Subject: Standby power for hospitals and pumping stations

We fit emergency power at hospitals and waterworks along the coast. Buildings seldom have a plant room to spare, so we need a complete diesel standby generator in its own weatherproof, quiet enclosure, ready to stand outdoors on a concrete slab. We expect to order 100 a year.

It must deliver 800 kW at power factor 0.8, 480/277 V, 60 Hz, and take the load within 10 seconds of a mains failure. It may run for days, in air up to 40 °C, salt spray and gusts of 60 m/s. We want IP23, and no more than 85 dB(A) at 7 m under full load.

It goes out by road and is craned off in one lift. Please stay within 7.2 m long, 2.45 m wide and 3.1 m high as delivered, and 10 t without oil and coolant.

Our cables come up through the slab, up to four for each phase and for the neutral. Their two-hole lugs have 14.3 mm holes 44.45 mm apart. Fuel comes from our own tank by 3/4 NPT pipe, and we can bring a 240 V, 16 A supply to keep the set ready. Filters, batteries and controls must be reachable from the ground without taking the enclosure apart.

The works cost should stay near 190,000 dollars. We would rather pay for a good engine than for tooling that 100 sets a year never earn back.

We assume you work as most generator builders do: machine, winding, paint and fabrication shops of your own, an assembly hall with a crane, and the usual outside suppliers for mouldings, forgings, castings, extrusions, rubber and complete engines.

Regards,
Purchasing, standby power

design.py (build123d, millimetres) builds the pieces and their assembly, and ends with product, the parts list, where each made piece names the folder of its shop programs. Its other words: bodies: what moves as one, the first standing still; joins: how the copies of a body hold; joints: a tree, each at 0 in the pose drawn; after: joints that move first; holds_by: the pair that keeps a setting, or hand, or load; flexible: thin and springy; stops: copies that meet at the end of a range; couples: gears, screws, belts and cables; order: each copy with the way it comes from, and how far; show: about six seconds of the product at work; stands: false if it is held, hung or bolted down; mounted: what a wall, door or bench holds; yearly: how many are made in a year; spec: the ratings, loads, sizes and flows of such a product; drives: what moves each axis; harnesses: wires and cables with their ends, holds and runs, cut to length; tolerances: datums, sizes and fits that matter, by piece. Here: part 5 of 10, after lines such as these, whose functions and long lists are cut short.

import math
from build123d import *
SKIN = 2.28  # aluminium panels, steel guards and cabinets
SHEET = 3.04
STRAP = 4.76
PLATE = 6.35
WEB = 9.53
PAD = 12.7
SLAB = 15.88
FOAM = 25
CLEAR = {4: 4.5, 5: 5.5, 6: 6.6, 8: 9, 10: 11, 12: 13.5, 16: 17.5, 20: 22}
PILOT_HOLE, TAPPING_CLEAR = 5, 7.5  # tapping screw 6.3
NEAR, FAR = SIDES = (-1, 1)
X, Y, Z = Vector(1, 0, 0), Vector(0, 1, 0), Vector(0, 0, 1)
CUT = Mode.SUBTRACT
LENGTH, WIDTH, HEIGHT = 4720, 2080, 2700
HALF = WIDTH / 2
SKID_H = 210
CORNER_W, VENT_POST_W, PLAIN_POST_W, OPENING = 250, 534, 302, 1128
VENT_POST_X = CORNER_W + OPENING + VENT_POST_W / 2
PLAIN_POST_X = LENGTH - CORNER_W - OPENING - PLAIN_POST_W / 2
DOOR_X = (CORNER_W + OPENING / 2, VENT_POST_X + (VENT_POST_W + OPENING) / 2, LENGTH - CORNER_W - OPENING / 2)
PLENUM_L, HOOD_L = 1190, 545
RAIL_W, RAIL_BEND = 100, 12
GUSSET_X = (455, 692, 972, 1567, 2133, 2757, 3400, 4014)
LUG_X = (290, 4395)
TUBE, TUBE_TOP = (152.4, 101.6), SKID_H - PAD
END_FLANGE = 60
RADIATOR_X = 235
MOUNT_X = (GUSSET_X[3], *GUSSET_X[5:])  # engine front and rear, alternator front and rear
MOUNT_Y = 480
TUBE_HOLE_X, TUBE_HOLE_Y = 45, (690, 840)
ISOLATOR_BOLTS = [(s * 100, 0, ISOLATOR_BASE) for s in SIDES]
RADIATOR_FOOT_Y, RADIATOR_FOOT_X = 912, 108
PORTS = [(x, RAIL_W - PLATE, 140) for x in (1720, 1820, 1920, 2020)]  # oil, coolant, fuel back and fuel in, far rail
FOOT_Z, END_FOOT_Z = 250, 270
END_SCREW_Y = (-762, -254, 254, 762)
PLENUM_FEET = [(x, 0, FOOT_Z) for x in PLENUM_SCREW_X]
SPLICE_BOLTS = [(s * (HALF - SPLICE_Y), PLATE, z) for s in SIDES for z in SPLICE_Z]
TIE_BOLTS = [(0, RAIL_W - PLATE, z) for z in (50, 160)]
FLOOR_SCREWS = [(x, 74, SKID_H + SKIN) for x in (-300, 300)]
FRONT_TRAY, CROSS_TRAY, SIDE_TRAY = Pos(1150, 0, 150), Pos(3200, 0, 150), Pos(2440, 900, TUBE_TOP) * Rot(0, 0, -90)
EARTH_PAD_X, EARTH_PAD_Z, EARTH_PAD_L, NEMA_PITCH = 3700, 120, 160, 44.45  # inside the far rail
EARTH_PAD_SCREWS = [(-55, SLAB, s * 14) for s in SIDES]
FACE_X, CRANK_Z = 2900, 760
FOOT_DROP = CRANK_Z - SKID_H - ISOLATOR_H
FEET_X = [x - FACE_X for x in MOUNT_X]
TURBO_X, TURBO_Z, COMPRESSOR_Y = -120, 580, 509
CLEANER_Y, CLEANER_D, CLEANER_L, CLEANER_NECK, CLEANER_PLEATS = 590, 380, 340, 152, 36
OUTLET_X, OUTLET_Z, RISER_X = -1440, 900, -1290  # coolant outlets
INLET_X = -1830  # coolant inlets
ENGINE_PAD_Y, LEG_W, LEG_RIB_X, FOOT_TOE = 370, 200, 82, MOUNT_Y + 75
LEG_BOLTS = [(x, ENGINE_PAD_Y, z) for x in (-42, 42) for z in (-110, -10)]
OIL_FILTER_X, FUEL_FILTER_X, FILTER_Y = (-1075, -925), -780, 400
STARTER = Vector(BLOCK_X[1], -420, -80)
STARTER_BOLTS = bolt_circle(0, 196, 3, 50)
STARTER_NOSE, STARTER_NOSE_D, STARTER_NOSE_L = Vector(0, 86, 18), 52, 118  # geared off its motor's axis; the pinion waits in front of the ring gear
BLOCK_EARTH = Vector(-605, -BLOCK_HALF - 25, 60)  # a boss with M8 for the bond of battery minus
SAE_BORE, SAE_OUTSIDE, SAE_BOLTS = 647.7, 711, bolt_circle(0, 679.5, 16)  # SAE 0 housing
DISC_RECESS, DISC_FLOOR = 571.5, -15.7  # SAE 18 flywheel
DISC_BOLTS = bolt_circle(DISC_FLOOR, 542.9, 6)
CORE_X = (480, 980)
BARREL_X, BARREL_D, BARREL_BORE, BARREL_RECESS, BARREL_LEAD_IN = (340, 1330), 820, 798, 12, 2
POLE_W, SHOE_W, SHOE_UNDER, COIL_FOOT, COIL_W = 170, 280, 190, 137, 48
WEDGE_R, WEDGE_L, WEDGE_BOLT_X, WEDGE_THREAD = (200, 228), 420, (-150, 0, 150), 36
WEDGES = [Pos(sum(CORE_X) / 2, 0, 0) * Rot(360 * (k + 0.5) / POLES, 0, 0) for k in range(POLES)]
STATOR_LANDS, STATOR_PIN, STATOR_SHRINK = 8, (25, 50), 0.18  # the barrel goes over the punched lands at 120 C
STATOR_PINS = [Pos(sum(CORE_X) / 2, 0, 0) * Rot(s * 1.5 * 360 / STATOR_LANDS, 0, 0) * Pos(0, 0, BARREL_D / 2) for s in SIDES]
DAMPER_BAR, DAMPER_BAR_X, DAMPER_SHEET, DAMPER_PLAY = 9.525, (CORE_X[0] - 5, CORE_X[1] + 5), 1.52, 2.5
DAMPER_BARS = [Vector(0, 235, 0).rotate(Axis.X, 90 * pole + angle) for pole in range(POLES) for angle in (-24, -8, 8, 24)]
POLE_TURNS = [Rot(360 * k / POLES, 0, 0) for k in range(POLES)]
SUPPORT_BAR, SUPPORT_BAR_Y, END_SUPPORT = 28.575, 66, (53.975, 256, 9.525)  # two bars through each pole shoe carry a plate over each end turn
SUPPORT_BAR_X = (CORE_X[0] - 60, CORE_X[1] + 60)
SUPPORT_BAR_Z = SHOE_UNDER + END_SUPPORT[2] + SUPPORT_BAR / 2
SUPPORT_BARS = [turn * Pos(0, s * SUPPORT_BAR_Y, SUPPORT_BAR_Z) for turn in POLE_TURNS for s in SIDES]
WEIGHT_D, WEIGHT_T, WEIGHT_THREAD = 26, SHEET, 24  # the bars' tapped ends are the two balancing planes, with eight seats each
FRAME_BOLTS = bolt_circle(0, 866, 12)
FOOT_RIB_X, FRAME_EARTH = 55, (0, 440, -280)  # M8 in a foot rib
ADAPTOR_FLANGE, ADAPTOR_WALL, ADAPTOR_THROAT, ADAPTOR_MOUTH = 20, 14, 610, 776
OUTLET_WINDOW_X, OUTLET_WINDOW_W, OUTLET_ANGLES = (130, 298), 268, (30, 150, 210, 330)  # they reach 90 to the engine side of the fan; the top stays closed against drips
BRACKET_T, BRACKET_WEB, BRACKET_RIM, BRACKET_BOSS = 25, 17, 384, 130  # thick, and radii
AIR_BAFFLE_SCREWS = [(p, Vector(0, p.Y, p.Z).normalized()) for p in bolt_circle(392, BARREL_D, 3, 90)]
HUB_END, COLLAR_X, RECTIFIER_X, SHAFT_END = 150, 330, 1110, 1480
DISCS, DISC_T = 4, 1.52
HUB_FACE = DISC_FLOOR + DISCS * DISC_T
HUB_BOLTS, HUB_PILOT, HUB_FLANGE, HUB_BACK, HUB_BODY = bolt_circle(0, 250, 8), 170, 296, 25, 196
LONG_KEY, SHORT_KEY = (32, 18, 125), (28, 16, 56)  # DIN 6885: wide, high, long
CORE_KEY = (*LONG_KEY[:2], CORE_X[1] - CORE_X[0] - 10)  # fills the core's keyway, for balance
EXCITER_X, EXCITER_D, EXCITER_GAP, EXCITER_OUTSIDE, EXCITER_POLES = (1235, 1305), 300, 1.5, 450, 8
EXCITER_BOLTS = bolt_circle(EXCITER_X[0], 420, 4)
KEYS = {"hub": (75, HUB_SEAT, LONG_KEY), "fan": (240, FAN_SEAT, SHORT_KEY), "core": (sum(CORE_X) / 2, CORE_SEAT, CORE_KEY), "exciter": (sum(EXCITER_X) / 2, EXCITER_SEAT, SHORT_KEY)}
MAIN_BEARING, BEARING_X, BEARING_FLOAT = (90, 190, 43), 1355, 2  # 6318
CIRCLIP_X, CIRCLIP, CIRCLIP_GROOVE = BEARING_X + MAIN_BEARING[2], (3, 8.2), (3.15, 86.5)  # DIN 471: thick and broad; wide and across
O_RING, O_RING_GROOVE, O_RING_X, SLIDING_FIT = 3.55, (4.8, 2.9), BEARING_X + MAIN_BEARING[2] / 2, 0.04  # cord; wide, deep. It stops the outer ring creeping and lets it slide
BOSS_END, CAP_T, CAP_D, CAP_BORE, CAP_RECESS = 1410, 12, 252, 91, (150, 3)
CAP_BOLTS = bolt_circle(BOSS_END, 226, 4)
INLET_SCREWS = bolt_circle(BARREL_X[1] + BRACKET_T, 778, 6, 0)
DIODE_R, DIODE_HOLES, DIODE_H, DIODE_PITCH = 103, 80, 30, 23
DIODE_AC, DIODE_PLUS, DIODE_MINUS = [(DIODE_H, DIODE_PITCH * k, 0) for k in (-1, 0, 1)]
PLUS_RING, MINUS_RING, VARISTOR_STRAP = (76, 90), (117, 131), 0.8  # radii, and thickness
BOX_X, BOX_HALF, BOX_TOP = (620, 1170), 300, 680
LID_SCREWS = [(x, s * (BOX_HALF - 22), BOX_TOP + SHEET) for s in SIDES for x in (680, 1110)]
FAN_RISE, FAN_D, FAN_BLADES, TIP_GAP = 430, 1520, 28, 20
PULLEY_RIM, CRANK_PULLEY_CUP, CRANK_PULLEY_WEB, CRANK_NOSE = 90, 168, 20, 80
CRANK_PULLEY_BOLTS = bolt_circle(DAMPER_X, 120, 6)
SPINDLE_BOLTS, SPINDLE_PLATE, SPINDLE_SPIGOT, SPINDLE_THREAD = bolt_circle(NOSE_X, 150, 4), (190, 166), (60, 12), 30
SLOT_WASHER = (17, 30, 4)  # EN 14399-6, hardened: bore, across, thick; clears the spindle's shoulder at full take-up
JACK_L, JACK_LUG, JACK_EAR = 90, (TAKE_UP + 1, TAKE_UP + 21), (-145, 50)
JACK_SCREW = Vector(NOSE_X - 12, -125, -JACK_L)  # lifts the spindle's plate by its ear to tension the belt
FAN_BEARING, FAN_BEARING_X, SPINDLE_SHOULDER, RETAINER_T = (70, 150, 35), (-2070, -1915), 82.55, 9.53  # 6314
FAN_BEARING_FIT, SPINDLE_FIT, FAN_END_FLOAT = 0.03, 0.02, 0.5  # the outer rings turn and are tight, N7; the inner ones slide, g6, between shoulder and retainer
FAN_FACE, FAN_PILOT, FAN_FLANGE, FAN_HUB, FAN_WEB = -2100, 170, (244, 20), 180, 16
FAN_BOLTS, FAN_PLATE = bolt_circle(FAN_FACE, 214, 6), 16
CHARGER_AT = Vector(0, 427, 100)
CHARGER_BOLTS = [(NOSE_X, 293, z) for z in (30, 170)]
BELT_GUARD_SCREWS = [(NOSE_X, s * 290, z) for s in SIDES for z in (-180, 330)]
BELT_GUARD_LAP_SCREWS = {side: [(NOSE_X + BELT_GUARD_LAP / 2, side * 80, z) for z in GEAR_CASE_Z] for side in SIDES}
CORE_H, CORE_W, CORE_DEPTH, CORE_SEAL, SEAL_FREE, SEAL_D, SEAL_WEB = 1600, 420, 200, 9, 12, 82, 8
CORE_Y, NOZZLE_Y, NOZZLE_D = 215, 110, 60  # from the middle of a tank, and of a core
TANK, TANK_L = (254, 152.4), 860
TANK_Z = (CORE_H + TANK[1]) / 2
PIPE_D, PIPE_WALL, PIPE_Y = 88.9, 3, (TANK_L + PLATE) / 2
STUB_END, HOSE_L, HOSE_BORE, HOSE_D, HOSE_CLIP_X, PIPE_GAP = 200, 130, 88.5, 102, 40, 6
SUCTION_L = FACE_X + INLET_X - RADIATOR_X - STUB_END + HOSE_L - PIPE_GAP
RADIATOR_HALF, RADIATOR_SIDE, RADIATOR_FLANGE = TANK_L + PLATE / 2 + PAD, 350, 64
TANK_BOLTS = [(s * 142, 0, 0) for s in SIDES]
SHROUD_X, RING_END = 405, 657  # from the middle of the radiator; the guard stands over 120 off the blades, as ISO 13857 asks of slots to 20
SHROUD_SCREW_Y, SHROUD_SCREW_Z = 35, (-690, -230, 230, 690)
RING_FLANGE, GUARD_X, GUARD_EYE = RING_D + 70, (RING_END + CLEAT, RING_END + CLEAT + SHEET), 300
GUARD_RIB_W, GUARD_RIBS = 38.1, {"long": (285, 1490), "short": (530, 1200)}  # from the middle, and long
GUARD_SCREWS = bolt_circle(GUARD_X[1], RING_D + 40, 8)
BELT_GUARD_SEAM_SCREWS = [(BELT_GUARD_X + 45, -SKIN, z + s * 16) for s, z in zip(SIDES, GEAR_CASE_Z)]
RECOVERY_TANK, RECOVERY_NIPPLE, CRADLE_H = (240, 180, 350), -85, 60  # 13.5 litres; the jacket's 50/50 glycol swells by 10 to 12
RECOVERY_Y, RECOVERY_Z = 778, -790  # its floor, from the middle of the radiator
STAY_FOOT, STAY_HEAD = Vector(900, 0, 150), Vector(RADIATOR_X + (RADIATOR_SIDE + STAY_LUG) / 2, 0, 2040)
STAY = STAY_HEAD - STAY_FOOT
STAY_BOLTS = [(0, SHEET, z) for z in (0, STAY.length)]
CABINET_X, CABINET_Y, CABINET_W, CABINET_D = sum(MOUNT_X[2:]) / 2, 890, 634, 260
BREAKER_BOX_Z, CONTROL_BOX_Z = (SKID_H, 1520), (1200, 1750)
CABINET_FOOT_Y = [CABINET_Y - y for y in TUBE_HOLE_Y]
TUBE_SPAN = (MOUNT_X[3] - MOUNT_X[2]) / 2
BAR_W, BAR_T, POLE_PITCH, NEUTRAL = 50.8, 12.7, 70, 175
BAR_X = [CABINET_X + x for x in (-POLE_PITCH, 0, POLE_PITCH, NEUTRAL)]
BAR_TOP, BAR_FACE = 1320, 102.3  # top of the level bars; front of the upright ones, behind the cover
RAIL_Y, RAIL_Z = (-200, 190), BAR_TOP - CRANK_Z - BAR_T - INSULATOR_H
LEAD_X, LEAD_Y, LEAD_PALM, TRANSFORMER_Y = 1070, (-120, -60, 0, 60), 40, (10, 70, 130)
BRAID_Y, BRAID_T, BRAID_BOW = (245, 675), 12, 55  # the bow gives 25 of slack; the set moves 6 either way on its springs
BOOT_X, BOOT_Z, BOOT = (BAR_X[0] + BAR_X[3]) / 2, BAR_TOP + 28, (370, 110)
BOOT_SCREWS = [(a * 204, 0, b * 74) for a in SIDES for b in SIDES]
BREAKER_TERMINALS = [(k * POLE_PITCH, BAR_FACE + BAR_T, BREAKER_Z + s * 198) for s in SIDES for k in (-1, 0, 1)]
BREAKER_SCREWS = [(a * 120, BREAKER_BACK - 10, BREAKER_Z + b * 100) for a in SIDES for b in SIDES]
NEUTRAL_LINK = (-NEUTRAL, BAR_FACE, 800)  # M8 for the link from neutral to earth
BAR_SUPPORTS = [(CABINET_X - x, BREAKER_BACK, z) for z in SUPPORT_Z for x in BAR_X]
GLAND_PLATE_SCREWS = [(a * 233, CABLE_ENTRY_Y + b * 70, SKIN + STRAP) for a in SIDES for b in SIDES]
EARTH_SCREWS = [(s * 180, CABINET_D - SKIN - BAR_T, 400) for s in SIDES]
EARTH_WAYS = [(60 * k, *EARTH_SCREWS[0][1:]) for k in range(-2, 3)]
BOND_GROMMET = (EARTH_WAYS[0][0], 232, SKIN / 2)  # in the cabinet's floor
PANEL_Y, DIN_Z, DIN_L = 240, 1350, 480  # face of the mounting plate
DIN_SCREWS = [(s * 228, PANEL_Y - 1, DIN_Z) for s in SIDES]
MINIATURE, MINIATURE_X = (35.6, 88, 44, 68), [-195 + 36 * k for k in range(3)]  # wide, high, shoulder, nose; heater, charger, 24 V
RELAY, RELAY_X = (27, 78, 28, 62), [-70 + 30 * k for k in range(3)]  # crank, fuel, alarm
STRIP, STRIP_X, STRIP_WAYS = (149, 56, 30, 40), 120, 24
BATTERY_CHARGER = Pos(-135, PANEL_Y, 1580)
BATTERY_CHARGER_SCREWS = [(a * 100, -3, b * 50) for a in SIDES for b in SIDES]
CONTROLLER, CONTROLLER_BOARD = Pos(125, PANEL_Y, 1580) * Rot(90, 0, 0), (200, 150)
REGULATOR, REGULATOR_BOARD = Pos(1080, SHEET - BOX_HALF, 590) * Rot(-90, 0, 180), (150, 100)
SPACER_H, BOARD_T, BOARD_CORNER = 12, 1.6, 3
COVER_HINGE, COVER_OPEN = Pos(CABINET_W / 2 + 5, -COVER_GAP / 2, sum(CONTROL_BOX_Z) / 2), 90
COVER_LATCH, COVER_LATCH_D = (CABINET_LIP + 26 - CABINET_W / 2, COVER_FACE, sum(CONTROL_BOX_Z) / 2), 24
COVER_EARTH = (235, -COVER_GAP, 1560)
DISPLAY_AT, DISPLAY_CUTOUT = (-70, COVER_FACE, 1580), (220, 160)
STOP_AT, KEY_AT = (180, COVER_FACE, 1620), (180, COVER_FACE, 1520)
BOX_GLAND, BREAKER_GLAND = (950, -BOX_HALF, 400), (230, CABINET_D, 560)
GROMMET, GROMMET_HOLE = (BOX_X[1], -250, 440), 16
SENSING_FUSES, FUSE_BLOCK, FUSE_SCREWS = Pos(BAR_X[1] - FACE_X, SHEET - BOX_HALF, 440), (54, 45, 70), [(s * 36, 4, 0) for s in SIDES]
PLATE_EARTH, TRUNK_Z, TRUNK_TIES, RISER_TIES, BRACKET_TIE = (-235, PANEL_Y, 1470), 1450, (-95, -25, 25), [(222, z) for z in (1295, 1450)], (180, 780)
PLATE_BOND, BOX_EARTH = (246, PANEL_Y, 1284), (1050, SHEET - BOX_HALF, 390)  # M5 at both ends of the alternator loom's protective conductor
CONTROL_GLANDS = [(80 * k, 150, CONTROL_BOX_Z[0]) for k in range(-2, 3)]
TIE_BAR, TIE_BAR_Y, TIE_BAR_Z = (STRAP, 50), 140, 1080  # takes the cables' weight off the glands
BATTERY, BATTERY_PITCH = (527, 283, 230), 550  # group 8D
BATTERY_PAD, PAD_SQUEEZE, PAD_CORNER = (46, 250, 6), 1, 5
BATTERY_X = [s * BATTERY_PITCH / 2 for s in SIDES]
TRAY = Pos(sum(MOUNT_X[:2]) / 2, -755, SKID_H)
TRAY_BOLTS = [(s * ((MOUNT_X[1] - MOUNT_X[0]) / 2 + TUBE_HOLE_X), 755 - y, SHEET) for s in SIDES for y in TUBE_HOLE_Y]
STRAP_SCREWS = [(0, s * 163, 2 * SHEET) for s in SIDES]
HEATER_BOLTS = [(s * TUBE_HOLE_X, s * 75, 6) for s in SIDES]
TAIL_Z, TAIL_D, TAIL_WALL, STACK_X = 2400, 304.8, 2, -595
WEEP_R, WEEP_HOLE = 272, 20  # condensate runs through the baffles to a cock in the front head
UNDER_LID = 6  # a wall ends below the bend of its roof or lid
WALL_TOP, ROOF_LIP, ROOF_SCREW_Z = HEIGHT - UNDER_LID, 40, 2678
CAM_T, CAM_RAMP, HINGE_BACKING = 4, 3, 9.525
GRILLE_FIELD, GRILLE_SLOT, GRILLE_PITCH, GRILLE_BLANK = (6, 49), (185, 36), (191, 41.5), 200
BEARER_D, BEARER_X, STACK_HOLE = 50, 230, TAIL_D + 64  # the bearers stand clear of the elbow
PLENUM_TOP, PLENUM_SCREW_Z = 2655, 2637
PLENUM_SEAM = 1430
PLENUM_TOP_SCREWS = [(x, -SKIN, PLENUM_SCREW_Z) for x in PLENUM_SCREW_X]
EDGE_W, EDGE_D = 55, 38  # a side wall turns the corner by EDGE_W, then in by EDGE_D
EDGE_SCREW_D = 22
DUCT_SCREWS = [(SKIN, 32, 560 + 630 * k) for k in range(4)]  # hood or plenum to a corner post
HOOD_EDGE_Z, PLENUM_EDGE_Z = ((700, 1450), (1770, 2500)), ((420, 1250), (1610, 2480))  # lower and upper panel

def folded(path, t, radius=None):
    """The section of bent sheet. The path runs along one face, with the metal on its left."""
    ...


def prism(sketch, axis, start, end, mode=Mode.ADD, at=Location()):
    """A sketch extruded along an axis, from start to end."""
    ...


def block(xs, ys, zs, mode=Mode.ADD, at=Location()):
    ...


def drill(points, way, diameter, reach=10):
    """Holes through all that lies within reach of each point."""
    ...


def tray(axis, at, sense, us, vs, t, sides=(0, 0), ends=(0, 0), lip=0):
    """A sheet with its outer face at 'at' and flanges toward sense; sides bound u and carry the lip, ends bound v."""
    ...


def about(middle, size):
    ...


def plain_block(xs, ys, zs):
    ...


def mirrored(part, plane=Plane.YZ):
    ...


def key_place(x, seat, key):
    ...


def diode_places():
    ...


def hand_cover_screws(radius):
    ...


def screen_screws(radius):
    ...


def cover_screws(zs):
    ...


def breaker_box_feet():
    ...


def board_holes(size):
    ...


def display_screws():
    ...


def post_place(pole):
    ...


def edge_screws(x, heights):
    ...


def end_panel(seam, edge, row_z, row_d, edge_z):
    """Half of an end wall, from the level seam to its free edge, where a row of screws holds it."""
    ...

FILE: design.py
def make_plenum_side_near():
    end = PLENUM_L / 2
    with BuildPart() as side:
        prism(folded([(EDGE_D - end, EDGE_W), (-end, EDGE_W), (-end, 0), (end, 0), (end, 50)], SKIN), "Z", SKID_H, PLENUM_TOP - UNDER_LID)
        drill(PLENUM_FEET, Y, CLEAR[8])
        drill(PLENUM_TOP_SCREWS, Y, PILOT_HOLE)
        drill(edge_screws(EDGE_SCREW_D - end, PLENUM_EDGE_Z), Y, PILOT_HOLE)
        drill([(end, y, z) for _, y, z in DUCT_SCREWS], X, TAPPING_CLEAR)
    return side.part


def make_plenum_side_far():
    return mirrored(make_plenum_side_near())


def make_plenum_end_lower():
    return end_panel(PLENUM_SEAM, SKID_H, END_FOOT_Z, CLEAR[8], PLENUM_EDGE_Z[0])


def make_plenum_end_upper():
    return end_panel(PLENUM_SEAM, PLENUM_TOP - UNDER_LID, PLENUM_SCREW_Z, PILOT_HOLE, PLENUM_EDGE_Z[1])


def make_plenum_floor():
    with BuildPart() as floor:
        block((END_FLANGE - PLENUM_L / 2, PLENUM_L / 2 - 8), about(0, WIDTH - 2 * END_FLANGE - 4), (SKID_H, SKID_H + SKIN))
        drill([(x, s * (HALF - y), z) for s in SIDES for x, y, z in FLOOR_SCREWS], Z, CLEAR[6])
        drill([(x, y, SKID_H) for x, _, _ in FLOOR_SCREWS for y in END_SCREW_Y], Z, WEEP_HOLE)  # rain drains
    return floor.part


def make_plenum_grille():
    field = [place for place in GridLocations(*GRILLE_PITCH, *GRILLE_FIELD).local_locations if max(map(abs, place.position)) > GRILLE_BLANK]
    with BuildSketch() as slot:
        RectangleRounded(*GRILLE_SLOT, 4)
    with BuildPart() as grille:
        tray("Z", PLENUM_TOP, -1, (-PLENUM_L / 2 - SKIN, PLENUM_L / 2 - 0.5), about(0, WIDTH + 2 * SKIN), SKIN, (ROOF_LIP, 0), (ROOF_LIP, ROOF_LIP))
        drill([(x, s * HALF, z) for s in SIDES for x, _, z in PLENUM_TOP_SCREWS], Y, TAPPING_CLEAR)
        drill([(-PLENUM_L / 2, y, PLENUM_SCREW_Z) for y in END_SCREW_Y], X, TAPPING_CLEAR)
        drill([(STACK_X + PLENUM_L / 2, 0, PLENUM_TOP)], Z, STACK_HOLE)
        prism(Sketch([place * slot.face() for place in field]), "Z", PLENUM_TOP - SKIN, PLENUM_TOP, CUT)
    return grille.part


def make_lid_bearer():  # on edge under the plenum's grille and the hood's lid
    return plain_block(about(0, STRAP), about(0, WIDTH - 12), (-BEARER_D, 0))


def make_duct_lining():
    return plain_block(about(0, 1760), (SKIN, SKIN + FOAM), about(0, 860))


# ======================================================================== Places, joins and order of assembly

TRAVEL = 150  # how far a piece comes in, unless stated
TURN = {FAR: Location(), NEAR: Rot(0, 0, 180)}
PLACES = {}  # piece: the place of each copy
BODIES = {"frame": []}  # engine and alternator float 3 either way on their isolators
JOINS = []
JOINTS = []
STOPS = []
BENCHES = [[]]  # the steps of the main line, and of each group that is being built aside
FITTED = {}  # copy: the steps that put its nuts and linings on beforehand


def wall(x, side, y=HALF):
    return Pos(x, side * y, 0) * Rot(0, 0, 0 if side == NEAR else 180)


def gable(x, facing):
    return Pos(x, 0, 0) * Rot(0, 0, 90 * facing)


def point(frame, p):
    return [round(c, 3) for c in (frame * Pos(Vector(p))).position]


def heading(frame, way):
    return [round(c, 4) + 0.0 for c in (frame * Pos(way)).position - frame.position]


def copy_of(piece, place, body=None):
    PLACES.setdefault(piece, []).append(place)
    name = f"{piece}-{len(PLACES[piece])}"
    if body:
        BODIES.setdefault(body, []).append(name)
    return name


def way_in(frame, way, travel, then=None):
    """How a step comes in, told from its place outward. then: a further way, or a list of further moves."""
    if isinstance(way, str):
        return {"in_place": way}
    if then is None:
        return {"from": heading(frame, way), "travel": travel}
    return {"path": [heading(frame, move) for move in (way * travel, *(then if isinstance(then, list) else [then * 600]))]}


def put_all(piece, frame, places, way=Z, body=None, on=None, travel=TRAVEL, then=None, **joins):
    """Copies that come in together from one way of the frame. joins: kind = the copy or copies that they join."""
    names = [copy_of(piece, frame * place, body) for place in places]
    (FITTED.setdefault(on, []) if on else BENCHES[-1]).append({"put": names, **way_in(frame, way, travel, then)})
    for kind, others in joins.items():
        JOINS.extend([name, other, kind] for name in names for other in ([others] if isinstance(others, str) else others))
    return names


def put(piece, frame, way=Z, body=None, **more):
    return put_all(piece, frame, [Location()], way, body, **more)[0]


def put_unit(parts, frame, way, travel=TRAVEL):
    """The parts (piece, place, body) of one bought unit, in one step."""
    names = [copy_of(piece, frame * place, body) for piece, place, body in parts]
    BENCHES[-1].append({"put": names, **way_in(frame, way, travel)})
    return names


def seats(points, out, under=0):
    return [Plane(origin=Vector(p) - out * under, z_dir=out).location for p in points]


def screw(piece, frame, points, out, body=None, clinch=None, nut=None, grip=2 * SKIN, then=None, nut_then=None, singly=False):
    """Screws with their heads on points; behind the grip a clinch nut in the copy named, or a loose nut."""
    if clinch:
        put_all("Clinch nut", frame, seats(points, -out, -grip), -out, body, on=clinch, travel=10, press=clinch)
    names = []
    for row in [[p] for p in points] if singly else [points]:
        names += put_all(piece, frame, seats(row, out), out, body, travel=int(piece.rpartition("x")[2]) + 5, then=then)
        if nut:
            put_all(nut, frame, seats(row, -out, -grip), -out, body, travel=25, then=nut_then)
    return names


def swung_in(frame, at, axis, angle):
    """The last step ends with a turn into its place."""
    BENCHES[-1][-1]["turn"] = {"at": point(frame, at), "axis": heading(frame, axis), "angle": angle}


def start_group():
    BENCHES.append([])


def put_group(name, way=Z, frame=Location(), travel=400, then=None):
    steps = BENCHES.pop()
    BENCHES[-1] += [{"group": name, "steps": steps}, {"put": ["@" + name], **way_in(frame, way, travel, then)}]


def in_order(steps):
    """The steps, with each piece that has fittings built up aside first."""
    order = []
    for step in steps:
        if "group" in step:
            order.append({"group": step["group"], "steps": in_order(step["steps"])})
        elif (name := step["put"][0]) in FITTED:
            order += [{"group": f"{name} fitted", "steps": [{"put": [name]}, *FITTED[name]]}, {**step, "put": [f"@{name} fitted"]}]
        else:
            order.append(step)
    return order


# ---- Skid: welded, then coated as one
rails = {NEAR: put("Skid rail near", wall(LENGTH / 2, NEAR))}
cross_tubes = [put("Cross tube", Pos(x, 0, TUBE_TOP - TUBE[1] / 2), weld=rails[NEAR]) for x in (RADIATOR_X, *MOUNT_X)]
rails[FAR] = put("Skid rail far", wall(LENGTH / 2, FAR), -Y, weld=cross_tubes)
rear_end = put("Skid end", gable(LENGTH, 1), -Y, weld=rails.values())
put("Skid end drilled", gable(0, -1), -Y, weld=rails.values())
put("End cleat", gable(LENGTH, 1), weld=rear_end)
for side in SIDES:
    put_all("Skid gusset", Location(), [wall(x, side) for x in GUSSET_X], Y * side, weld=rails[side])
    put_all("Lifting lug", Location(), [wall(x, side) for x in LUG_X], Y * side, weld=rails[side])
    put_all("Corner cleat", Location(), [wall(x, side) for x in (CORNER_W / 2, LENGTH - CORNER_W / 2)], weld=rails[side])
    put_all("Threshold", Location(), [wall(x, side) for x in DOOR_X], weld=rails[side])
    put("Vent post cleat", wall(VENT_POST_X, side), weld=rails[side])
    put("Plain post cleat", wall(PLAIN_POST_X, side), weld=rails[side])
    put("Radiator pad", wall(RADIATOR_X, side), weld=cross_tubes[0])
    put("Stay lug", wall(STAY_FOOT.X, side) * Pos(0, RAIL_W, STAY_FOOT.Z), Y, weld=rails[side])
    for x, tube in zip(MOUNT_X, cross_tubes[1:]):
        put("Isolator pad", Pos(x, side * MOUNT_Y, SKID_H) * TURN[side], weld=tube)
couplings = put_all("Rail coupling", Location(), seats([(x, HALF - y, z) for x, y, z in PORTS], Y), Y, weld=rails[FAR])
front_tray, cross_tray = put_all("Cable tray", Location(), [FRONT_TRAY, CROSS_TRAY], weld=rails.values())
side_tray = put("Cable tray", SIDE_TRAY, weld=cross_tubes[1:4])
EARTH_PAD = wall(EARTH_PAD_X, FAR) * Pos(0, RAIL_W, EARTH_PAD_Z)
put("Earth pad", EARTH_PAD, Y, weld=rails[FAR])
pad_screws = screw("Screw M8x16", EARTH_PAD, EARTH_PAD_SCREWS, Y)

# ---- Skid extension under the plenum
EXTENSION_X = (PLATE - PLENUM_L) / 2
for side in SIDES:
    frame = wall(EXTENSION_X, side)
    start_group()
    extension = put("Extension rail", frame)
    put_all("Extension end plate", frame, [Pos(s * (PLENUM_L / 2 - PLATE), 0, 0) for s in SIDES], weld=extension)
    put("Plenum cleat", wall(-PLENUM_L / 2, side), weld=extension)
    put_group(f"{extension} welded", -X)
screw("Bolt M12x30", gable(0, -1), SPLICE_BOLTS, Y, nut="Nut M12", grip=2 * PLATE, singly=True)
put("Extension tie", Pos(EXTENSION_X, 0, 0))
for side in SIDES:
    screw("Bolt M12x30", wall(EXTENSION_X, side), TIE_BOLTS, -Y, nut="Nut M12", grip=PLATE + SHEET, nut_then=[X * -side * 100])
start_group()
nose = put("Skid end drilled", gable(-PLENUM_L, -1))
put("End cleat", gable(-PLENUM_L, -1), weld=nose)
put_group("extension end", -X)
screw("Bolt M12x30", gable(-PLENUM_L, -1), [(x, 0, z) for x, _, z in SPLICE_BOLTS], -Y, nut="Nut M12", grip=2 * PLATE)

# ---- Engine on its isolators
SET = Pos(FACE_X, 0, CRANK_Z)
for x in MOUNT_X:
    for side in SIDES:
        put("Isolator", Pos(x, side * MOUNT_Y, SKID_H))
        screw("Bolt M12x20", Pos(x, side * MOUNT_Y, SKID_H), ISOLATOR_BOLTS, Z)
start_group()
put_unit([(f"Engine {part}", Location(), None) for part in ("block", "flywheel housing", "gear case", "exhaust manifold", "heat shield")]
         + [(piece, Pos(TURBO_X, side * COMPRESSOR_Y, TURBO_Z), None) for side, piece in zip(SIDES, ("Engine compressor near", "Engine compressor"))]
         + [("Engine crankshaft", Location(), "rotor")], SET, Z)
put("Starter", SET * Pos(STARTER), -X, travel=STARTER_NOSE_L + 5, then=-Y)
for p, past_motor in zip(STARTER_BOLTS, ([Z * 150], [], [-Z * 20])):
    screw("Bolt M12x35", SET * Pos(STARTER) * Pos(-15, 0, 0), [p], -X, then=[*past_motor, -Y * 400])
for side, compressor in zip(SIDES, ("Engine compressor near-1", "Engine compressor-1")):
    put_all("Oil filter", SET, [Pos(x, side * FILTER_Y, 0) for x in OIL_FILTER_X], -Z, travel=30)
    put("Fuel filter", SET * Pos(FUEL_FILTER_X, side * FILTER_Y, 0), -Z, travel=30)
    put("Air cleaner", SET * Pos(TURBO_X, side * CLEANER_Y, TURBO_Z) * Rot(0, 0, 90 * side), X, clamp=compressor)
    for x in FEET_X[:2]:
        frame = SET * Pos(x, 0, 0) * TURN[side]
        start_group()
        leg = put("Engine leg", frame)
        put_all("Engine leg rib", frame, [Pos(s * LEG_RIB_X, 0, 0) for s in SIDES], Y, weld=leg)
        put_group(f"{leg} welded", Y, frame)
        screw("Bolt M20x40", frame * Pos(0, PAD, 0), LEG_BOLTS, Y)
put_group("engine")
screw("Bolt M20x40", SET, [(x, s * MOUNT_Y, PAD - FOOT_DROP) for x in FEET_X[:2] for s in SIDES], Z, singly=True)
screw("Screw M8x16", SET, [BLOCK_EARTH], -Y)

# ---- Alternator
start_group()
barrel = put("Stator barrel", SET)
put("Frame ring", SET * Pos(BARREL_X[0], 0, 0), -X, weld=barrel)
put("Frame ring", SET * Pos(BARREL_X[1], 0, 0) * TURN[NEAR], -X, weld=barrel)
for x in FEET_X[2:]:
    for side in SIDES:
        frame = SET * Pos(x, 0, 0) * TURN[side]
        put("Alternator foot", frame, -Z, weld=put_all("Alternator foot rib", frame, [Pos(s * FOOT_RIB_X, 0, 0) for s in SIDES], Y, weld=barrel))
box_ends = [put(piece, SET * Pos(x, 0, 0), weld=barrel) for piece, x in zip(("Terminal box end", "Terminal box end drilled"), BOX_X)]
put_all("Terminal rail", SET, [Pos(0, y, RAIL_Z) for y in RAIL_Y], travel=250, weld=box_ends)
box_sides = [put(f"Terminal box side {word}", SET, Y * side, weld=box_ends) for side, word in zip(SIDES, ("near", "far"))]
start_group()
stator_core = put("Stator core", SET, press=barrel)
stator_winding = put("Stator winding", SET, "wound", glue=stator_core)  # like every winding, bonded by its impregnating resin
put_group("wound stator", -X, travel=900)
for place in STATOR_PINS:
    put("Stator pin", SET * place * Pos(0, 0, -STATOR_PIN[1]), travel=STATOR_PIN[1] + 10, press=barrel)
put("Air baffle", SET, -X)
for p, way in AIR_BAFFLE_SCREWS:
    screw("Screw M6x16", SET, [p], way)


def put_key(name):
    x, seat, key = KEYS[name]
    return put({LONG_KEY: "Long key", CORE_KEY: "Core key", SHORT_KEY: "Short key"}[key], SET * key_place(x, seat, key), Z, "rotor", travel=30)


start_group()
shaft = put("Rotor shaft", SET, Z, "rotor")
put_key("core")
start_group()
rotor_core = put("Rotor core", SET, Z, "rotor", press=shaft)  # like all that grips the shaft, it is shrunk on warm
bars = put_all("Damper bar", SET, [Pos(p) for p in DAMPER_BARS], X, "rotor", travel=520)
for way, x in ((-X, CORE_X[0] - DAMPER_SHEET), (X, CORE_X[1])):
    put("Damper end sheet", SET * Pos(x, 0, 0), way, "rotor", solder=bars)  # torch brazed
support_bars = put_all("Coil support bar", SET, SUPPORT_BARS, X, "rotor", travel=580)
for k, turn in enumerate(POLE_TURNS):
    for s, x in zip(SIDES, CORE_X):
        put("Coil end support", SET * turn * Pos(x + s * (DAMPER_SHEET + END_SUPPORT[0] / 2), 0, SHOE_UNDER + END_SUPPORT[2] / 2), X * s, "rotor", weld=support_bars[2 * k:2 * k + 2])
put_all("Field coil", SET, [Pos(sum(CORE_X) / 2, 0, 0) * turn for turn in POLE_TURNS], "wound", "rotor", glue=rotor_core)
for place in WEDGES:
    put("Coil wedge", SET * place, X, "rotor", travel=540)
    screw("Washer bolt M12x90", SET * place, [(x, 0, WEDGE_R[1]) for x in WEDGE_BOLT_X], Z, "rotor")
put_group("wound poles", X, travel=1100)
put("Rectifier carrier", SET, X, "rotor", travel=350, press=shaft)
for place in diode_places():
    put("Diode module", SET * place, X, "rotor")
    screw("Screw M6x16", SET * place, [(6, y, 0) for y in about(0, DIODE_HOLES)], X, "rotor")
for pole in ("plus", "minus"):
    put(f"Rectifier {pole} ring", SET, X, "rotor", travel=350)
RINGS = [SET * place * Pos(DAMPER_SHEET, 0, 0) for place in diode_places()]
put("Varistor", RINGS[0], X, "rotor")
ring_screws = [screw("Screw M5x10", frame * Pos(lift, 0, 0), [DIODE_PLUS, DIODE_MINUS], X, "rotor") for frame, lift in zip(RINGS, (VARISTOR_STRAP, 0, 0))]
put_key("exciter")
start_group()
put("Exciter rotor winding", SET, "wound", "rotor", glue=put("Exciter rotor core", SET, X, "rotor", press=shaft))
put_group("exciter rotor", X)
put_key("fan")
put("Rotor fan", SET, -X, "rotor", travel=350, press=shaft)
put_key("hub")
put("Coupling hub", SET, -X, "rotor", travel=200, press=shaft)
for k in range(DISCS):
    put("Coupling disc", SET * Pos(HUB_FACE - (k + 1) * DISC_T, 0, 0), -X, "rotor")
put("Disc clamp ring", SET * Pos(DISC_FLOOR, 0, 0), -X, "rotor")
screw("Bolt M20x40", SET * Pos(DISC_FLOOR - PLATE, 0, 0), HUB_BOLTS, -X, "rotor")
inner, outer = put_unit([("Main bearing inner", Location(), "rotor"), ("Main bearing outer", Location(), None)], SET * Pos(BEARING_X, 0, 0) * Rot(0, 90, 0), Z)
JOINS.append([inner, shaft, "press"])
put("Bearing circlip", SET * Pos(CIRCLIP_X, 0, 0), X, "rotor", snap=shaft)
for s, x in zip(SIDES, SUPPORT_BAR_X):  # the finished rotor is balanced in two planes to G2.5, 6 kg mm in each
    seat = SET * Pos(x, s * SUPPORT_BAR_Y, SUPPORT_BAR_Z) * TURN[s]
    put("Balance weight", seat, X, "rotor", travel=20)
    screw("Bolt M8x25", seat, [(WEIGHT_T, 0, 0)], X, "rotor")
put_group("rotor", -X, travel=1200)

start_group()
put("Bearing O-ring", SET * Pos(O_RING_X, 0, 0), X, travel=60, press=[put("End bracket", SET), outer])  # squeezed by 18% in its groove
start_group()
field_core = put("Exciter field core", SET)
put_all("Exciter field coil", SET, [Pos(sum(EXCITER_X) / 2, 0, 0) * Rot(360 * k / EXCITER_POLES, 0, 0) for k in range(EXCITER_POLES)], "wound", glue=field_core)
put_group("exciter field", -X)
screw("Bolt M10x90", SET, EXCITER_BOLTS, -X)
put_group("end bracket", X)
screw("Bolt M12x45", SET * Pos(BARREL_X[1] + BRACKET_T, 0, 0), FRAME_BOLTS, X)
put("Inlet screen", SET, X)
screw("Screw M8x16", SET * Pos(SKIN, 0, 0), INLET_SCREWS, X)
put("Bearing cap", SET, X)
put("Pilot exciter rotor", SET, X, "rotor")
screw("Bolt M12x35", SET, [(SHAFT_END + 10, 0, 0)], X, "rotor")
put("Pilot exciter stator", SET, X)
screw("Bolt M10x40", SET * Pos(CAP_T + 8, 0, 0), CAP_BOLTS, X)
put("Adaptor", SET, -X, travel=400)
screw("Bolt M12x40", SET * Pos(BARREL_X[0] - ADAPTOR_FLANGE, 0, 0), FRAME_BOLTS, -X)
put_group("alternator", X, travel=60)
screw("Bolt M12x40", SET * Pos(ADAPTOR_FLANGE, 0, 0), SAE_BOLTS, X, singly=True)
for p in DISC_BOLTS:  # each comes in by the nearest window, in front of the fan; the engine is barred over to torque them
    across = Vector(0, p.Y, p.Z)
    outward = max([Y.rotate(Axis.X, angle) for angle in OUTLET_ANGLES], key=across.dot)
    put_all("Bolt M16x30", SET, seats([p + X * DISCS * DISC_T], X), X, "rotor", travel=OUTLET_WINDOW_X[0] + 60, then=[outward * ADAPTOR_THROAT / 2 - across, outward * 200])
put("Diode cover", SET, -Y)
for p, way in hand_cover_screws(BARREL_D / 2 + SKIN):
    screw("Screw M8x16", SET, [p], way)
for turn in (180, 0):
    frame = SET * Rot(turn, 0, 0)
    put_all("Outlet screen", SET, [Rot(turn, 0, 0)], travel=100)
    if turn:  # the lower half is laid on top and slid round
        swung_in(SET, (0, 0, 0), X, turn)
    for p, way in screen_screws(BARREL_D / 2 + SKIN):
        screw("Screw M8x16", frame, [p], way)
screw("Bolt M20x40", SET, [(x, s * MOUNT_Y, PAD - FOOT_DROP) for x in FEET_X[2:] for s in SIDES], Z)
EARTH_RIB = SET * Pos(FEET_X[3] - FOOT_RIB_X - WEB / 2, 0, 0)
frame_screw, = screw("Screw M8x16", EARTH_RIB, [FRAME_EARTH], -X)

# ---- Fan drive
FAN = SET * Pos(0, 0, FAN_RISE)
put("Crank pulley", SET, -X, "rotor")
screw("Bolt M12x40", SET * Pos(-CRANK_PULLEY_WEB, 0, 0), CRANK_PULLEY_BOLTS, -X, "rotor")
put_unit([("Charging alternator", Location(), None), ("Charging alternator pulley", Pos(CHARGER_AT), "charging rotor")], SET, Y)
screw("Washer bolt M12x45", SET * Pos(-20, 0, 0), CHARGER_BOLTS, -X)
put("Charging belt", SET * Rot(-CHARGER_AT.get_angle(Z), 0, 0), "wound")
start_group()
put("Fan spindle", FAN, -X, weld=put("Spindle plate", FAN))
put_group("fan support", -X)
put_all("Bolt M12x90", FAN, seats([JACK_SCREW], -Z), -Z, travel=JACK_L - JACK_LUG[0] + 1, then=[-X * 200])
put_all("Slot washer", FAN * Pos(-SLAB, 0, 0), seats(SPINDLE_BOLTS, -X), -X)
screw("Bolt M16x50", FAN * Pos(-SLAB - SLOT_WASHER[2], 0, 0), SPINDLE_BOLTS, -X)
for x in FAN_BEARING_X[::-1]:
    inner, outer = put_unit([("Fan bearing inner", Location(), None), ("Fan bearing outer", Location(), "fan")], FAN * Pos(x, 0, 0) * Rot(0, 90, 0), -Z, 250)
    JOINS.append([outer, "Fan pulley-1", "press"])
    if x == FAN_BEARING_X[1]:
        put("Fan pulley", FAN, -X, "fan", travel=250)
put("Fan bearing retainer", FAN * Pos(FAN_BEARING_X[0] - FAN_END_FLOAT, 0, 0), -X)
screw("Bolt M16x30", FAN, [(FAN_BEARING_X[0] - FAN_END_FLOAT - RETAINER_T, 0, 0)], -X)
put("Fan belt", SET, "wound")
put("Fan", FAN, -X, "fan")
screw("Bolt M12x35", FAN * Pos(FAN_FLANGE[1], 0, 0), FAN_BOLTS, X, "fan", singly=True)
for side, word in zip(SIDES, ("near", "far")):
    belt_guard_half = put(f"Belt guard {word}", SET, Y * side, travel=600)
    screw("Screw M8x16", SET * Pos(-SKIN, 0, 0), [p for p in BELT_GUARD_SCREWS if p[1] * side > 0], -X)
    for s, p in zip(SIDES, BELT_GUARD_LAP_SCREWS[side]):
        screw("Screw M8x16", SET * Pos(0, 0, s * SKIN), [p], Z * s)
screw("Screw M5x10", SET, BELT_GUARD_SEAM_SCREWS, -Y)
put("Charging cover back", SET, Y, on=belt_guard_half, travel=300, weld=put("Charging belt cover", SET, Y, on=belt_guard_half, weld=belt_guard_half))

# ---- Coolant pipes, then the radiator on to them
RADIATOR = Pos(RADIATOR_X, 0, CRANK_Z + FAN_RISE)
tank_hoses = {}
for side in SIDES:  # the hoses are stretched on by hand
    frame = Pos((RADIATOR_X + STUB_END + FACE_X + INLET_X) / 2, side * PIPE_Y, CRANK_Z + FAN_RISE - TANK_Z)
    start_group()
    suction = tank_hoses[-1, side] = put("Suction hose", frame, press="Engine gear case-1")
    for s in SIDES:
        put("Hose clip", frame * Pos(s * ((SUCTION_L - HOSE_L) / 2 + HOSE_CLIP_X), 0, 0), X * s, clamp=suction)
    put_group(f"{suction} with clips", -X, travel=70, then=Y * side)
    start_group()
    tube = put("Upper coolant pipe", RADIATOR * Pos(STUB_END + PIPE_GAP, side * PIPE_Y, TANK_Z))
    hoses = []
    for way, joint in ((-X, RADIATOR * Pos(STUB_END + PIPE_GAP / 2, side * PIPE_Y, TANK_Z)), (X, SET * Pos(OUTLET_X - PIPE_GAP / 2, side * PIPE_Y, OUTLET_Z))):
        hoses.append(put("Coolant hose", joint, way, press=tube))
        put_all("Hose clip", joint, [Pos(s * HOSE_CLIP_X, 0, 0) for s in SIDES], way, clamp=hoses[-1])
    put_group(f"{tube} with hoses", -X, travel=70, then=Y * side)
    JOINS.append([hoses[1], "Engine block-1", "press"])
    tank_hoses[1, side] = hoses[0]
start_group()
tanks, necks, NECK = {}, {}, {}
CORE_PLACES = [Pos(0, a * PIPE_Y + b * CORE_Y, 0) for a in SIDES for b in SIDES]
for level in SIDES:
    row = RADIATOR * Pos(0, 0, level * TANK_Z)
    start_group()
    divider = put("Tank divider", row)
    for side in SIDES:
        frame = row * Pos(0, side * PIPE_Y, 0) * Rot(0 if level == 1 else 180, 0, 0)
        tank = tanks[level, side] = put("Radiator tank", frame, X, travel=300, weld=divider)
        put("Tank end", row * TURN[side] * Pos(0, RADIATOR_HALF, 0), Y, weld=tank)
        put("Tank stub", frame, X, weld=tank, press=tank_hoses[level, side])
        NECK[level, side] = frame * Pos(0, 0, TANK[1] / 2) * TURN[side if level == 1 else FAR]
        necks[level, side] = put("Filler neck" if level == 1 else "Drain cock", NECK[level, side], weld=tank)
    put_group(f"{divider} with tanks")
    if level == -1:
        put("Core gasket", RADIATOR * Pos(0, 0, (CORE_SEAL - CORE_H) / 2))
        put_all("Radiator core", RADIATOR, CORE_PLACES)
        put("Core gasket", RADIATOR * Pos(0, 0, (CORE_H - CORE_SEAL) / 2))  # a jig draws the tanks together until the sides are bolted on
radiator_sides = {}
for side in SIDES:
    frame = RADIATOR * TURN[side] * Pos(0, RADIATOR_HALF, 0)
    radiator_sides[side] = put("Radiator side", frame, Y)
    put("Stay lug", wall(STAY_HEAD.X, side) * Pos(0, RAIL_W, STAY_HEAD.Z), -Y, on=radiator_sides[side], weld=radiator_sides[side])
    screw("Bolt M16x30", frame, [(x, STRAP, z + s * TANK_Z) for s in SIDES for x, _, z in TANK_BOLTS], Y)
start_group()
shrouds = {NEAR: put("Fan shroud", RADIATOR * Rot(180, 0, 0))}
shrouds[FAR] = put("Fan shroud", RADIATOR, Y, weld=shrouds[NEAR])

fan_ring = put("Fan ring", RADIATOR, X, weld=shrouds.values())
CRADLE = {side: RADIATOR * Pos(SHROUD_X, side * RECOVERY_Y, RECOVERY_Z) for side in SIDES}
cradles = {side: put("Recovery tank cradle", CRADLE[side], X, weld=shrouds[side]) for side in SIDES}
put_all("Fan ring flange", RADIATOR, [Rot(turn, 0, 0) for turn in (0, 180)], X, weld=fan_ring)
put_group("shroud", X)
screw("Flange bolt M8x16", RADIATOR, [(RADIATOR_SIDE / 2 + SKIN, s * (RADIATOR_HALF + SHROUD_SCREW_Y), z) for s in SIDES for z in SHROUD_SCREW_Z], X)
put_group("radiator", -X, travel=600)
bottles, stays, STAYS = {}, {}, {}
for side in SIDES:
    screw("Bolt M12x20", Pos(RADIATOR_X, side * RADIATOR_FOOT_Y, SKID_H + STRAP), [(s * RADIATOR_FOOT_X, 0, 0) for s in SIDES], Z)
    half = RADIATOR * Rot(-90 * side, 0, 0)
    fan_guard = put("Fan guard", half, Z, travel=1100)
    for size, (offset, _) in GUARD_RIBS.items():
        put(f"{size.title()} guard rib", half * Pos(GUARD_X[1], 0, offset), X, on=fan_guard, weld=fan_guard)
    screw("Screw M8x16", half, GUARD_SCREWS[:4], X)
    bottles[side] = put("Recovery tank", CRADLE[side] * Pos(RECOVERY_TANK[0] / 2 + 0.5, 0, 0), travel=CRADLE_H + 5, then=Y * side, rests=cradles[side])
    STAYS[side] = wall(STAY_FOOT.X, side) * Pos(0, RAIL_W + SLAB, STAY_FOOT.Z) * Rot(0, side * STAY.get_angle(Z), 0)
    stays[side] = put("Radiator stay", STAYS[side], X * -side)
    screw("Bolt M10x16", STAYS[side], STAY_BOLTS, Y, singly=True)
    put("Side air dam", RADIATOR * Pos(-RADIATOR_SIDE / 2, side * (HALF - SKIN - 75), 0), -X, glue=radiator_sides[side])
for level in SIDES:
    put("Tank air dam", RADIATOR * Pos(-TANK[0] / 2, 0, TANK_Z + 40 if level == 1 else SKID_H + 25 - CRANK_Z - FAN_RISE), -X, glue=[tanks[level, side] for side in SIDES])

# ---- Terminal box and breaker cabinet
def put_gland(frame, points, out, t=SKIN):
    glands = put_all("Cable gland", frame, seats(points, out), out, travel=30)
    put_all("Gland nut", frame, seats(points, -out, -t), -out, travel=60)
    return glands


def put_board(piece, frame, size):
    put_all("Board spacer", frame, [Pos(p) for p in board_holes(size)], travel=55)
    put(piece, frame * Pos(0, 0, SPACER_H), travel=35)
    screw("Screw M4x8", frame * Pos(0, 0, SPACER_H + BOARD_T), board_holes(size), Z, then=[Z * 30])


put_board("Regulator board", SET * REGULATOR, REGULATOR_BOARD)
box_gland, = put_gland(SET, [BOX_GLAND], -Y, SHEET)
put("Grommet", SET * Pos(GROMMET), X, travel=15)
put("Sensing fuse block", SET * SENSING_FUSES, Y)
screw("Screw M5x10", SET * SENSING_FUSES, FUSE_SCREWS, Y)
box_screw, = screw("Screw M5x10", SET, [BOX_EARTH], Y)
sensing_bolts = []
put_all("Bar insulator", Location(), [Pos(x, y, CRANK_Z + RAIL_Z) for x in BAR_X for y in RAIL_Y])
for k, x in enumerate(BAR_X):
    frame = Pos(x, 0, BAR_TOP)
    put(f"Lead braid {'UVWN'[k]}", SET, Z, travel=400, solder=stator_winding)  # brazed to the coil ends
    bar = put("Terminal bar", frame, travel=60, then=[-Y * 20, Z * 200])
    if k < 3:
        put("Current transformer", frame * Pos(0, TRANSFORMER_Y[k], 0), Y, on=bar, travel=300, clamp=bar)
    sensing_bolts.append(screw("Bolt M8x25", frame, [(0, y, 0) for y in RAIL_Y], Z)[0])
    screw("Washer bolt M12x40", frame, [(0, LEAD_Y[k] + LEAD_PALM, 0)], Z, nut="Nut M12", grip=BAR_T + 8, nut_then=[X * 60])
POWER = wall(CABINET_X, FAR, CABINET_Y)
start_group()
breaker_box = put("Breaker cabinet", POWER)
put("Breaker bracket", POWER, Z, travel=850, weld=breaker_box)
put("Breaker cabinet floor", POWER * Pos(0, 0, BREAKER_BOX_Z[0]), -Z, weld=breaker_box)
put("Cabinet top", POWER * Pos(0, 0, BREAKER_BOX_Z[1]), weld=breaker_box)
put_group("breaker cabinet")
screw("Bolt M10x16", POWER * Pos(0, 0, SKID_H), breaker_box_feet(), Z, then=[Z * 60, -Y * 400])
bond_grommet = put("Bond grommet", POWER * Pos(0, 0, SKID_H) * Pos(BOND_GROMMET) * Rot(0, -90, 0), X, travel=60, then=-Y)
put("Gland plate", POWER * Pos(0, 0, SKID_H), travel=60, then=-Y)
screw("Screw M5x10", POWER * Pos(0, 0, SKID_H), GLAND_PLATE_SCREWS, Z, then=[Z * 60, -Y * 400])
breaker_gland, = put_gland(POWER, [BREAKER_GLAND], Y)
put("Earth bar", POWER, -Y)
screw("Bolt M8x25", POWER, EARTH_SCREWS, -Y, clinch=breaker_box, grip=BAR_T + SKIN)
bar_screw, = screw("Screw M8x16", POWER, EARTH_WAYS[:1], -Y)
put("Link boot", Pos(BOOT_X, 0, BOOT_Z), travel=400)
screw("Screw M5x10", Pos(BOOT_X, BOX_HALF + 3, BOOT_Z), BOOT_SCREWS, Y, singly=True)
screw("Screw M5x10", Pos(BOOT_X, CABINET_Y - CABINET_D - 3, BOOT_Z), BOOT_SCREWS, -Y, singly=True)
breaker = put_unit([("Breaker", Location(), None), ("Breaker handle", Location(), "breaker handle")], POWER, -Y, 250)
screw("Screw M6x16", POWER, BREAKER_SCREWS, -Y)
put_all("Bar insulator", POWER, seats(BAR_SUPPORTS, -Y), -Y)
put_all("Line bar", POWER, [Pos(k * POLE_PITCH, 0, 0) for k in (-1, 0, 1)], -Y, travel=300)
put("Load bar", POWER, -Y, travel=300)
put_all("Outer load bar", POWER, [Pos(POLE_PITCH, 0, 0), Pos(-POLE_PITCH, 2 * BAR_FACE + BAR_T, 0) * TURN[NEAR]], -Y, travel=300)
put("Neutral bar", POWER * Pos(-NEUTRAL, 0, 0), -Y, travel=300)
screw("Washer bolt M12x30", POWER * Pos(0, -BAR_T, 0), BREAKER_TERMINALS, -Y)
screw("Bolt M8x25", POWER, [(x, BAR_FACE, z) for x, _, z in BAR_SUPPORTS], -Y)
neutral_screw, link_screw = screw("Screw M8x16", POWER, [NEUTRAL_LINK, EARTH_WAYS[1]], -Y)
for x in BAR_X:
    put("Flexible link", Pos(x, 0, BAR_TOP), Y, travel=700)
    for y, under_bars in zip(BRAID_Y, ([X * (BAR_X[3] + 80 - x)], [X * (BAR_X[0] - 80 - x), Y * 400])):
        screw("Washer bolt M12x45", Pos(x, 0, BAR_TOP + BRAID_T), [(0, y, 0)], Z, nut="Nut M12", grip=BAR_T + BRAID_T, nut_then=under_bars)

# ---- Control cabinet
CONTROL = wall(CABINET_X, NEAR, CABINET_Y)
start_group()
control_box = put("Control cabinet", CONTROL)
put("Mounting plate", CONTROL, Z, travel=500, weld=control_box)
control_floor = put("Control cabinet floor", CONTROL * Pos(0, 0, CONTROL_BOX_Z[0]), -Z, weld=control_box)
put("Cabinet top", CONTROL * Pos(0, 0, CONTROL_BOX_Z[1]), weld=control_box)
stands = [put("Control stand", CONTROL * Pos(0, sum(CABINET_FOOT_Y) / 2, 0) * TURN[side], X, weld=control_box) for side in SIDES]
fixed_leaf = put("Cabinet hinge leaf", CONTROL * COVER_HINGE, -Y, weld=control_box)
tie_bar = put("Tie bar", CONTROL * Pos(0, TIE_BAR_Y, TIE_BAR_Z), -Y, weld=stands)
control_glands = put_gland(CONTROL, CONTROL_GLANDS[::2], -Z)
put_all("Entry plug", CONTROL, seats(CONTROL_GLANDS[1::2], -Z), -Z, travel=30, snap=control_floor)  # for the site's supply and remote start
DIN = CONTROL * Pos(0, PANEL_Y, DIN_Z)
din_rail = put("DIN rail", DIN, -Y)
_, rail_screw, plate_screw, bond_screw = screw("Screw M5x10", CONTROL, [*DIN_SCREWS, PLATE_EARTH, PLATE_BOND], -Y)
miniature_breakers = put_all("Miniature breaker", DIN, [Pos(x, 0, 0) for x in MINIATURE_X], -Y, snap=din_rail)
relays = put_all("Relay", DIN, [Pos(x, 0, 0) for x in RELAY_X], -Y, snap=din_rail)
put("Terminal strip", DIN * Pos(STRIP_X, 0, 0), -Y, snap=din_rail)
put("Battery charger", CONTROL * BATTERY_CHARGER, -Y)
screw("Screw M5x10", CONTROL * BATTERY_CHARGER, BATTERY_CHARGER_SCREWS, -Y)
put_board("Controller board", CONTROL * CONTROLLER, CONTROLLER_BOARD)
put_group("control cabinet")
for side in SIDES:
    screw("Bolt M10x16", CONTROL, [(side * (TUBE_SPAN + TUBE_HOLE_X), y, SKID_H + SHEET) for y in CABINET_FOOT_Y], Z)

# ---- Batteries and jacket heater
battery_tray = put("Battery tray", TRAY)
put_all("Battery stop", TRAY, [Pos(k * BATTERY_PITCH, 0, 0) for k in (-1, 0, 1)], on=battery_tray, weld=battery_tray)
screw("Bolt M10x16", TRAY, TRAY_BOLTS, Z, then=[Z * 100])
clamps, CLAMP = {}, {}
for x, side, poles in zip(BATTERY_X, (FAR, NEAR), ((("low link", "Plus", 45), ("minus", "Minus", 0)), (("high link", "Minus", 135), ("plus", "Fused", 180)))):
    frame = TRAY * Pos(x, 0, SHEET) * TURN[side]
    battery = put("Battery", frame)
    for name, kind, turn in poles:
        CLAMP[name] = frame * post_place("minus" if kind == "Minus" else "plus") * Rot(0, 0, turn)
        clamps[name] = put(f"{kind} post clamp", CLAMP[name], travel=30, clamp=battery)
    hold_down = put("Battery strap", TRAY * Pos(x, 0, 0), travel=260)
    put("Battery pad", frame * Pos(0, 0, BATTERY[2] + BATTERY_PAD[2] / 2 - PAD_SQUEEZE), -Z, on=hold_down, travel=260, glue=hold_down)
    screw("Screw M8x16", TRAY * Pos(x, 0, 0), STRAP_SCREWS, Z, clinch=battery_tray, grip=2 * SHEET, then=[Z * 260])
HEATER = Pos(MOUNT_X[0], sum(TUBE_HOLE_Y) / 2, SKID_H)
put("Jacket heater", HEATER)
screw("Bolt M10x16", HEATER, HEATER_BOLTS, Z)

# ---- The covers go on once the set is wired
put("Terminal box lid", SET)
for side, box_side in zip(SIDES, box_sides):
    screw("Screw M8x16", SET, [p for p in LID_SCREWS if p[1] * side > 0], Z, clinch=box_side, grip=2 * SHEET)
put("Breaker cover", POWER, -Y, travel=45)
screw("Screw M5x10", POWER, cover_screws(BREAKER_BOX_Z), -Y)
start_group()
COVER, LOCK = "control cover", CONTROL * Pos(COVER_LATCH) * Rot(0, 180, 0)
control_cover = put("Control cover", CONTROL, -Y, COVER)
moving_leaf = put("Cover hinge leaf", CONTROL * COVER_HINGE, Y, COVER, weld=control_cover)
put("Cover seal", CONTROL, Y, COVER, glue=control_cover)
put("Display", CONTROL * Pos(DISPLAY_AT), -Y, COVER)
screw("Screw M4x10", CONTROL * Pos(DISPLAY_AT), display_screws(), -Y, COVER)
stop_button = put_unit([("Stop button body", Location(), COVER), ("Stop button head", Location(), "stop button")], CONTROL * Pos(STOP_AT), -Y)
put("Mode switch", CONTROL * Pos(KEY_AT), -Y, COVER)
cover_latch = put_unit([("Cover latch housing", Location(), COVER), ("Cover latch spindle", Location(), "cover latch")], LOCK, -Y)
put_all("Panel nut", CONTROL, seats([STOP_AT, KEY_AT, COVER_LATCH], Y, -SKIN), Y, COVER, travel=60)
put("Cover latch cam", LOCK, Y, "cover latch", travel=25)
screw("Screw M5x10", LOCK, [(0, COVER_LATCH_D + CAM_T, 0)], Y, "cover latch")
cover_screw, = screw("Screw M5x10", CONTROL, [COVER_EARTH], Y, COVER)
put_group(COVER, -Y, CONTROL)  # it is hung with its latch open
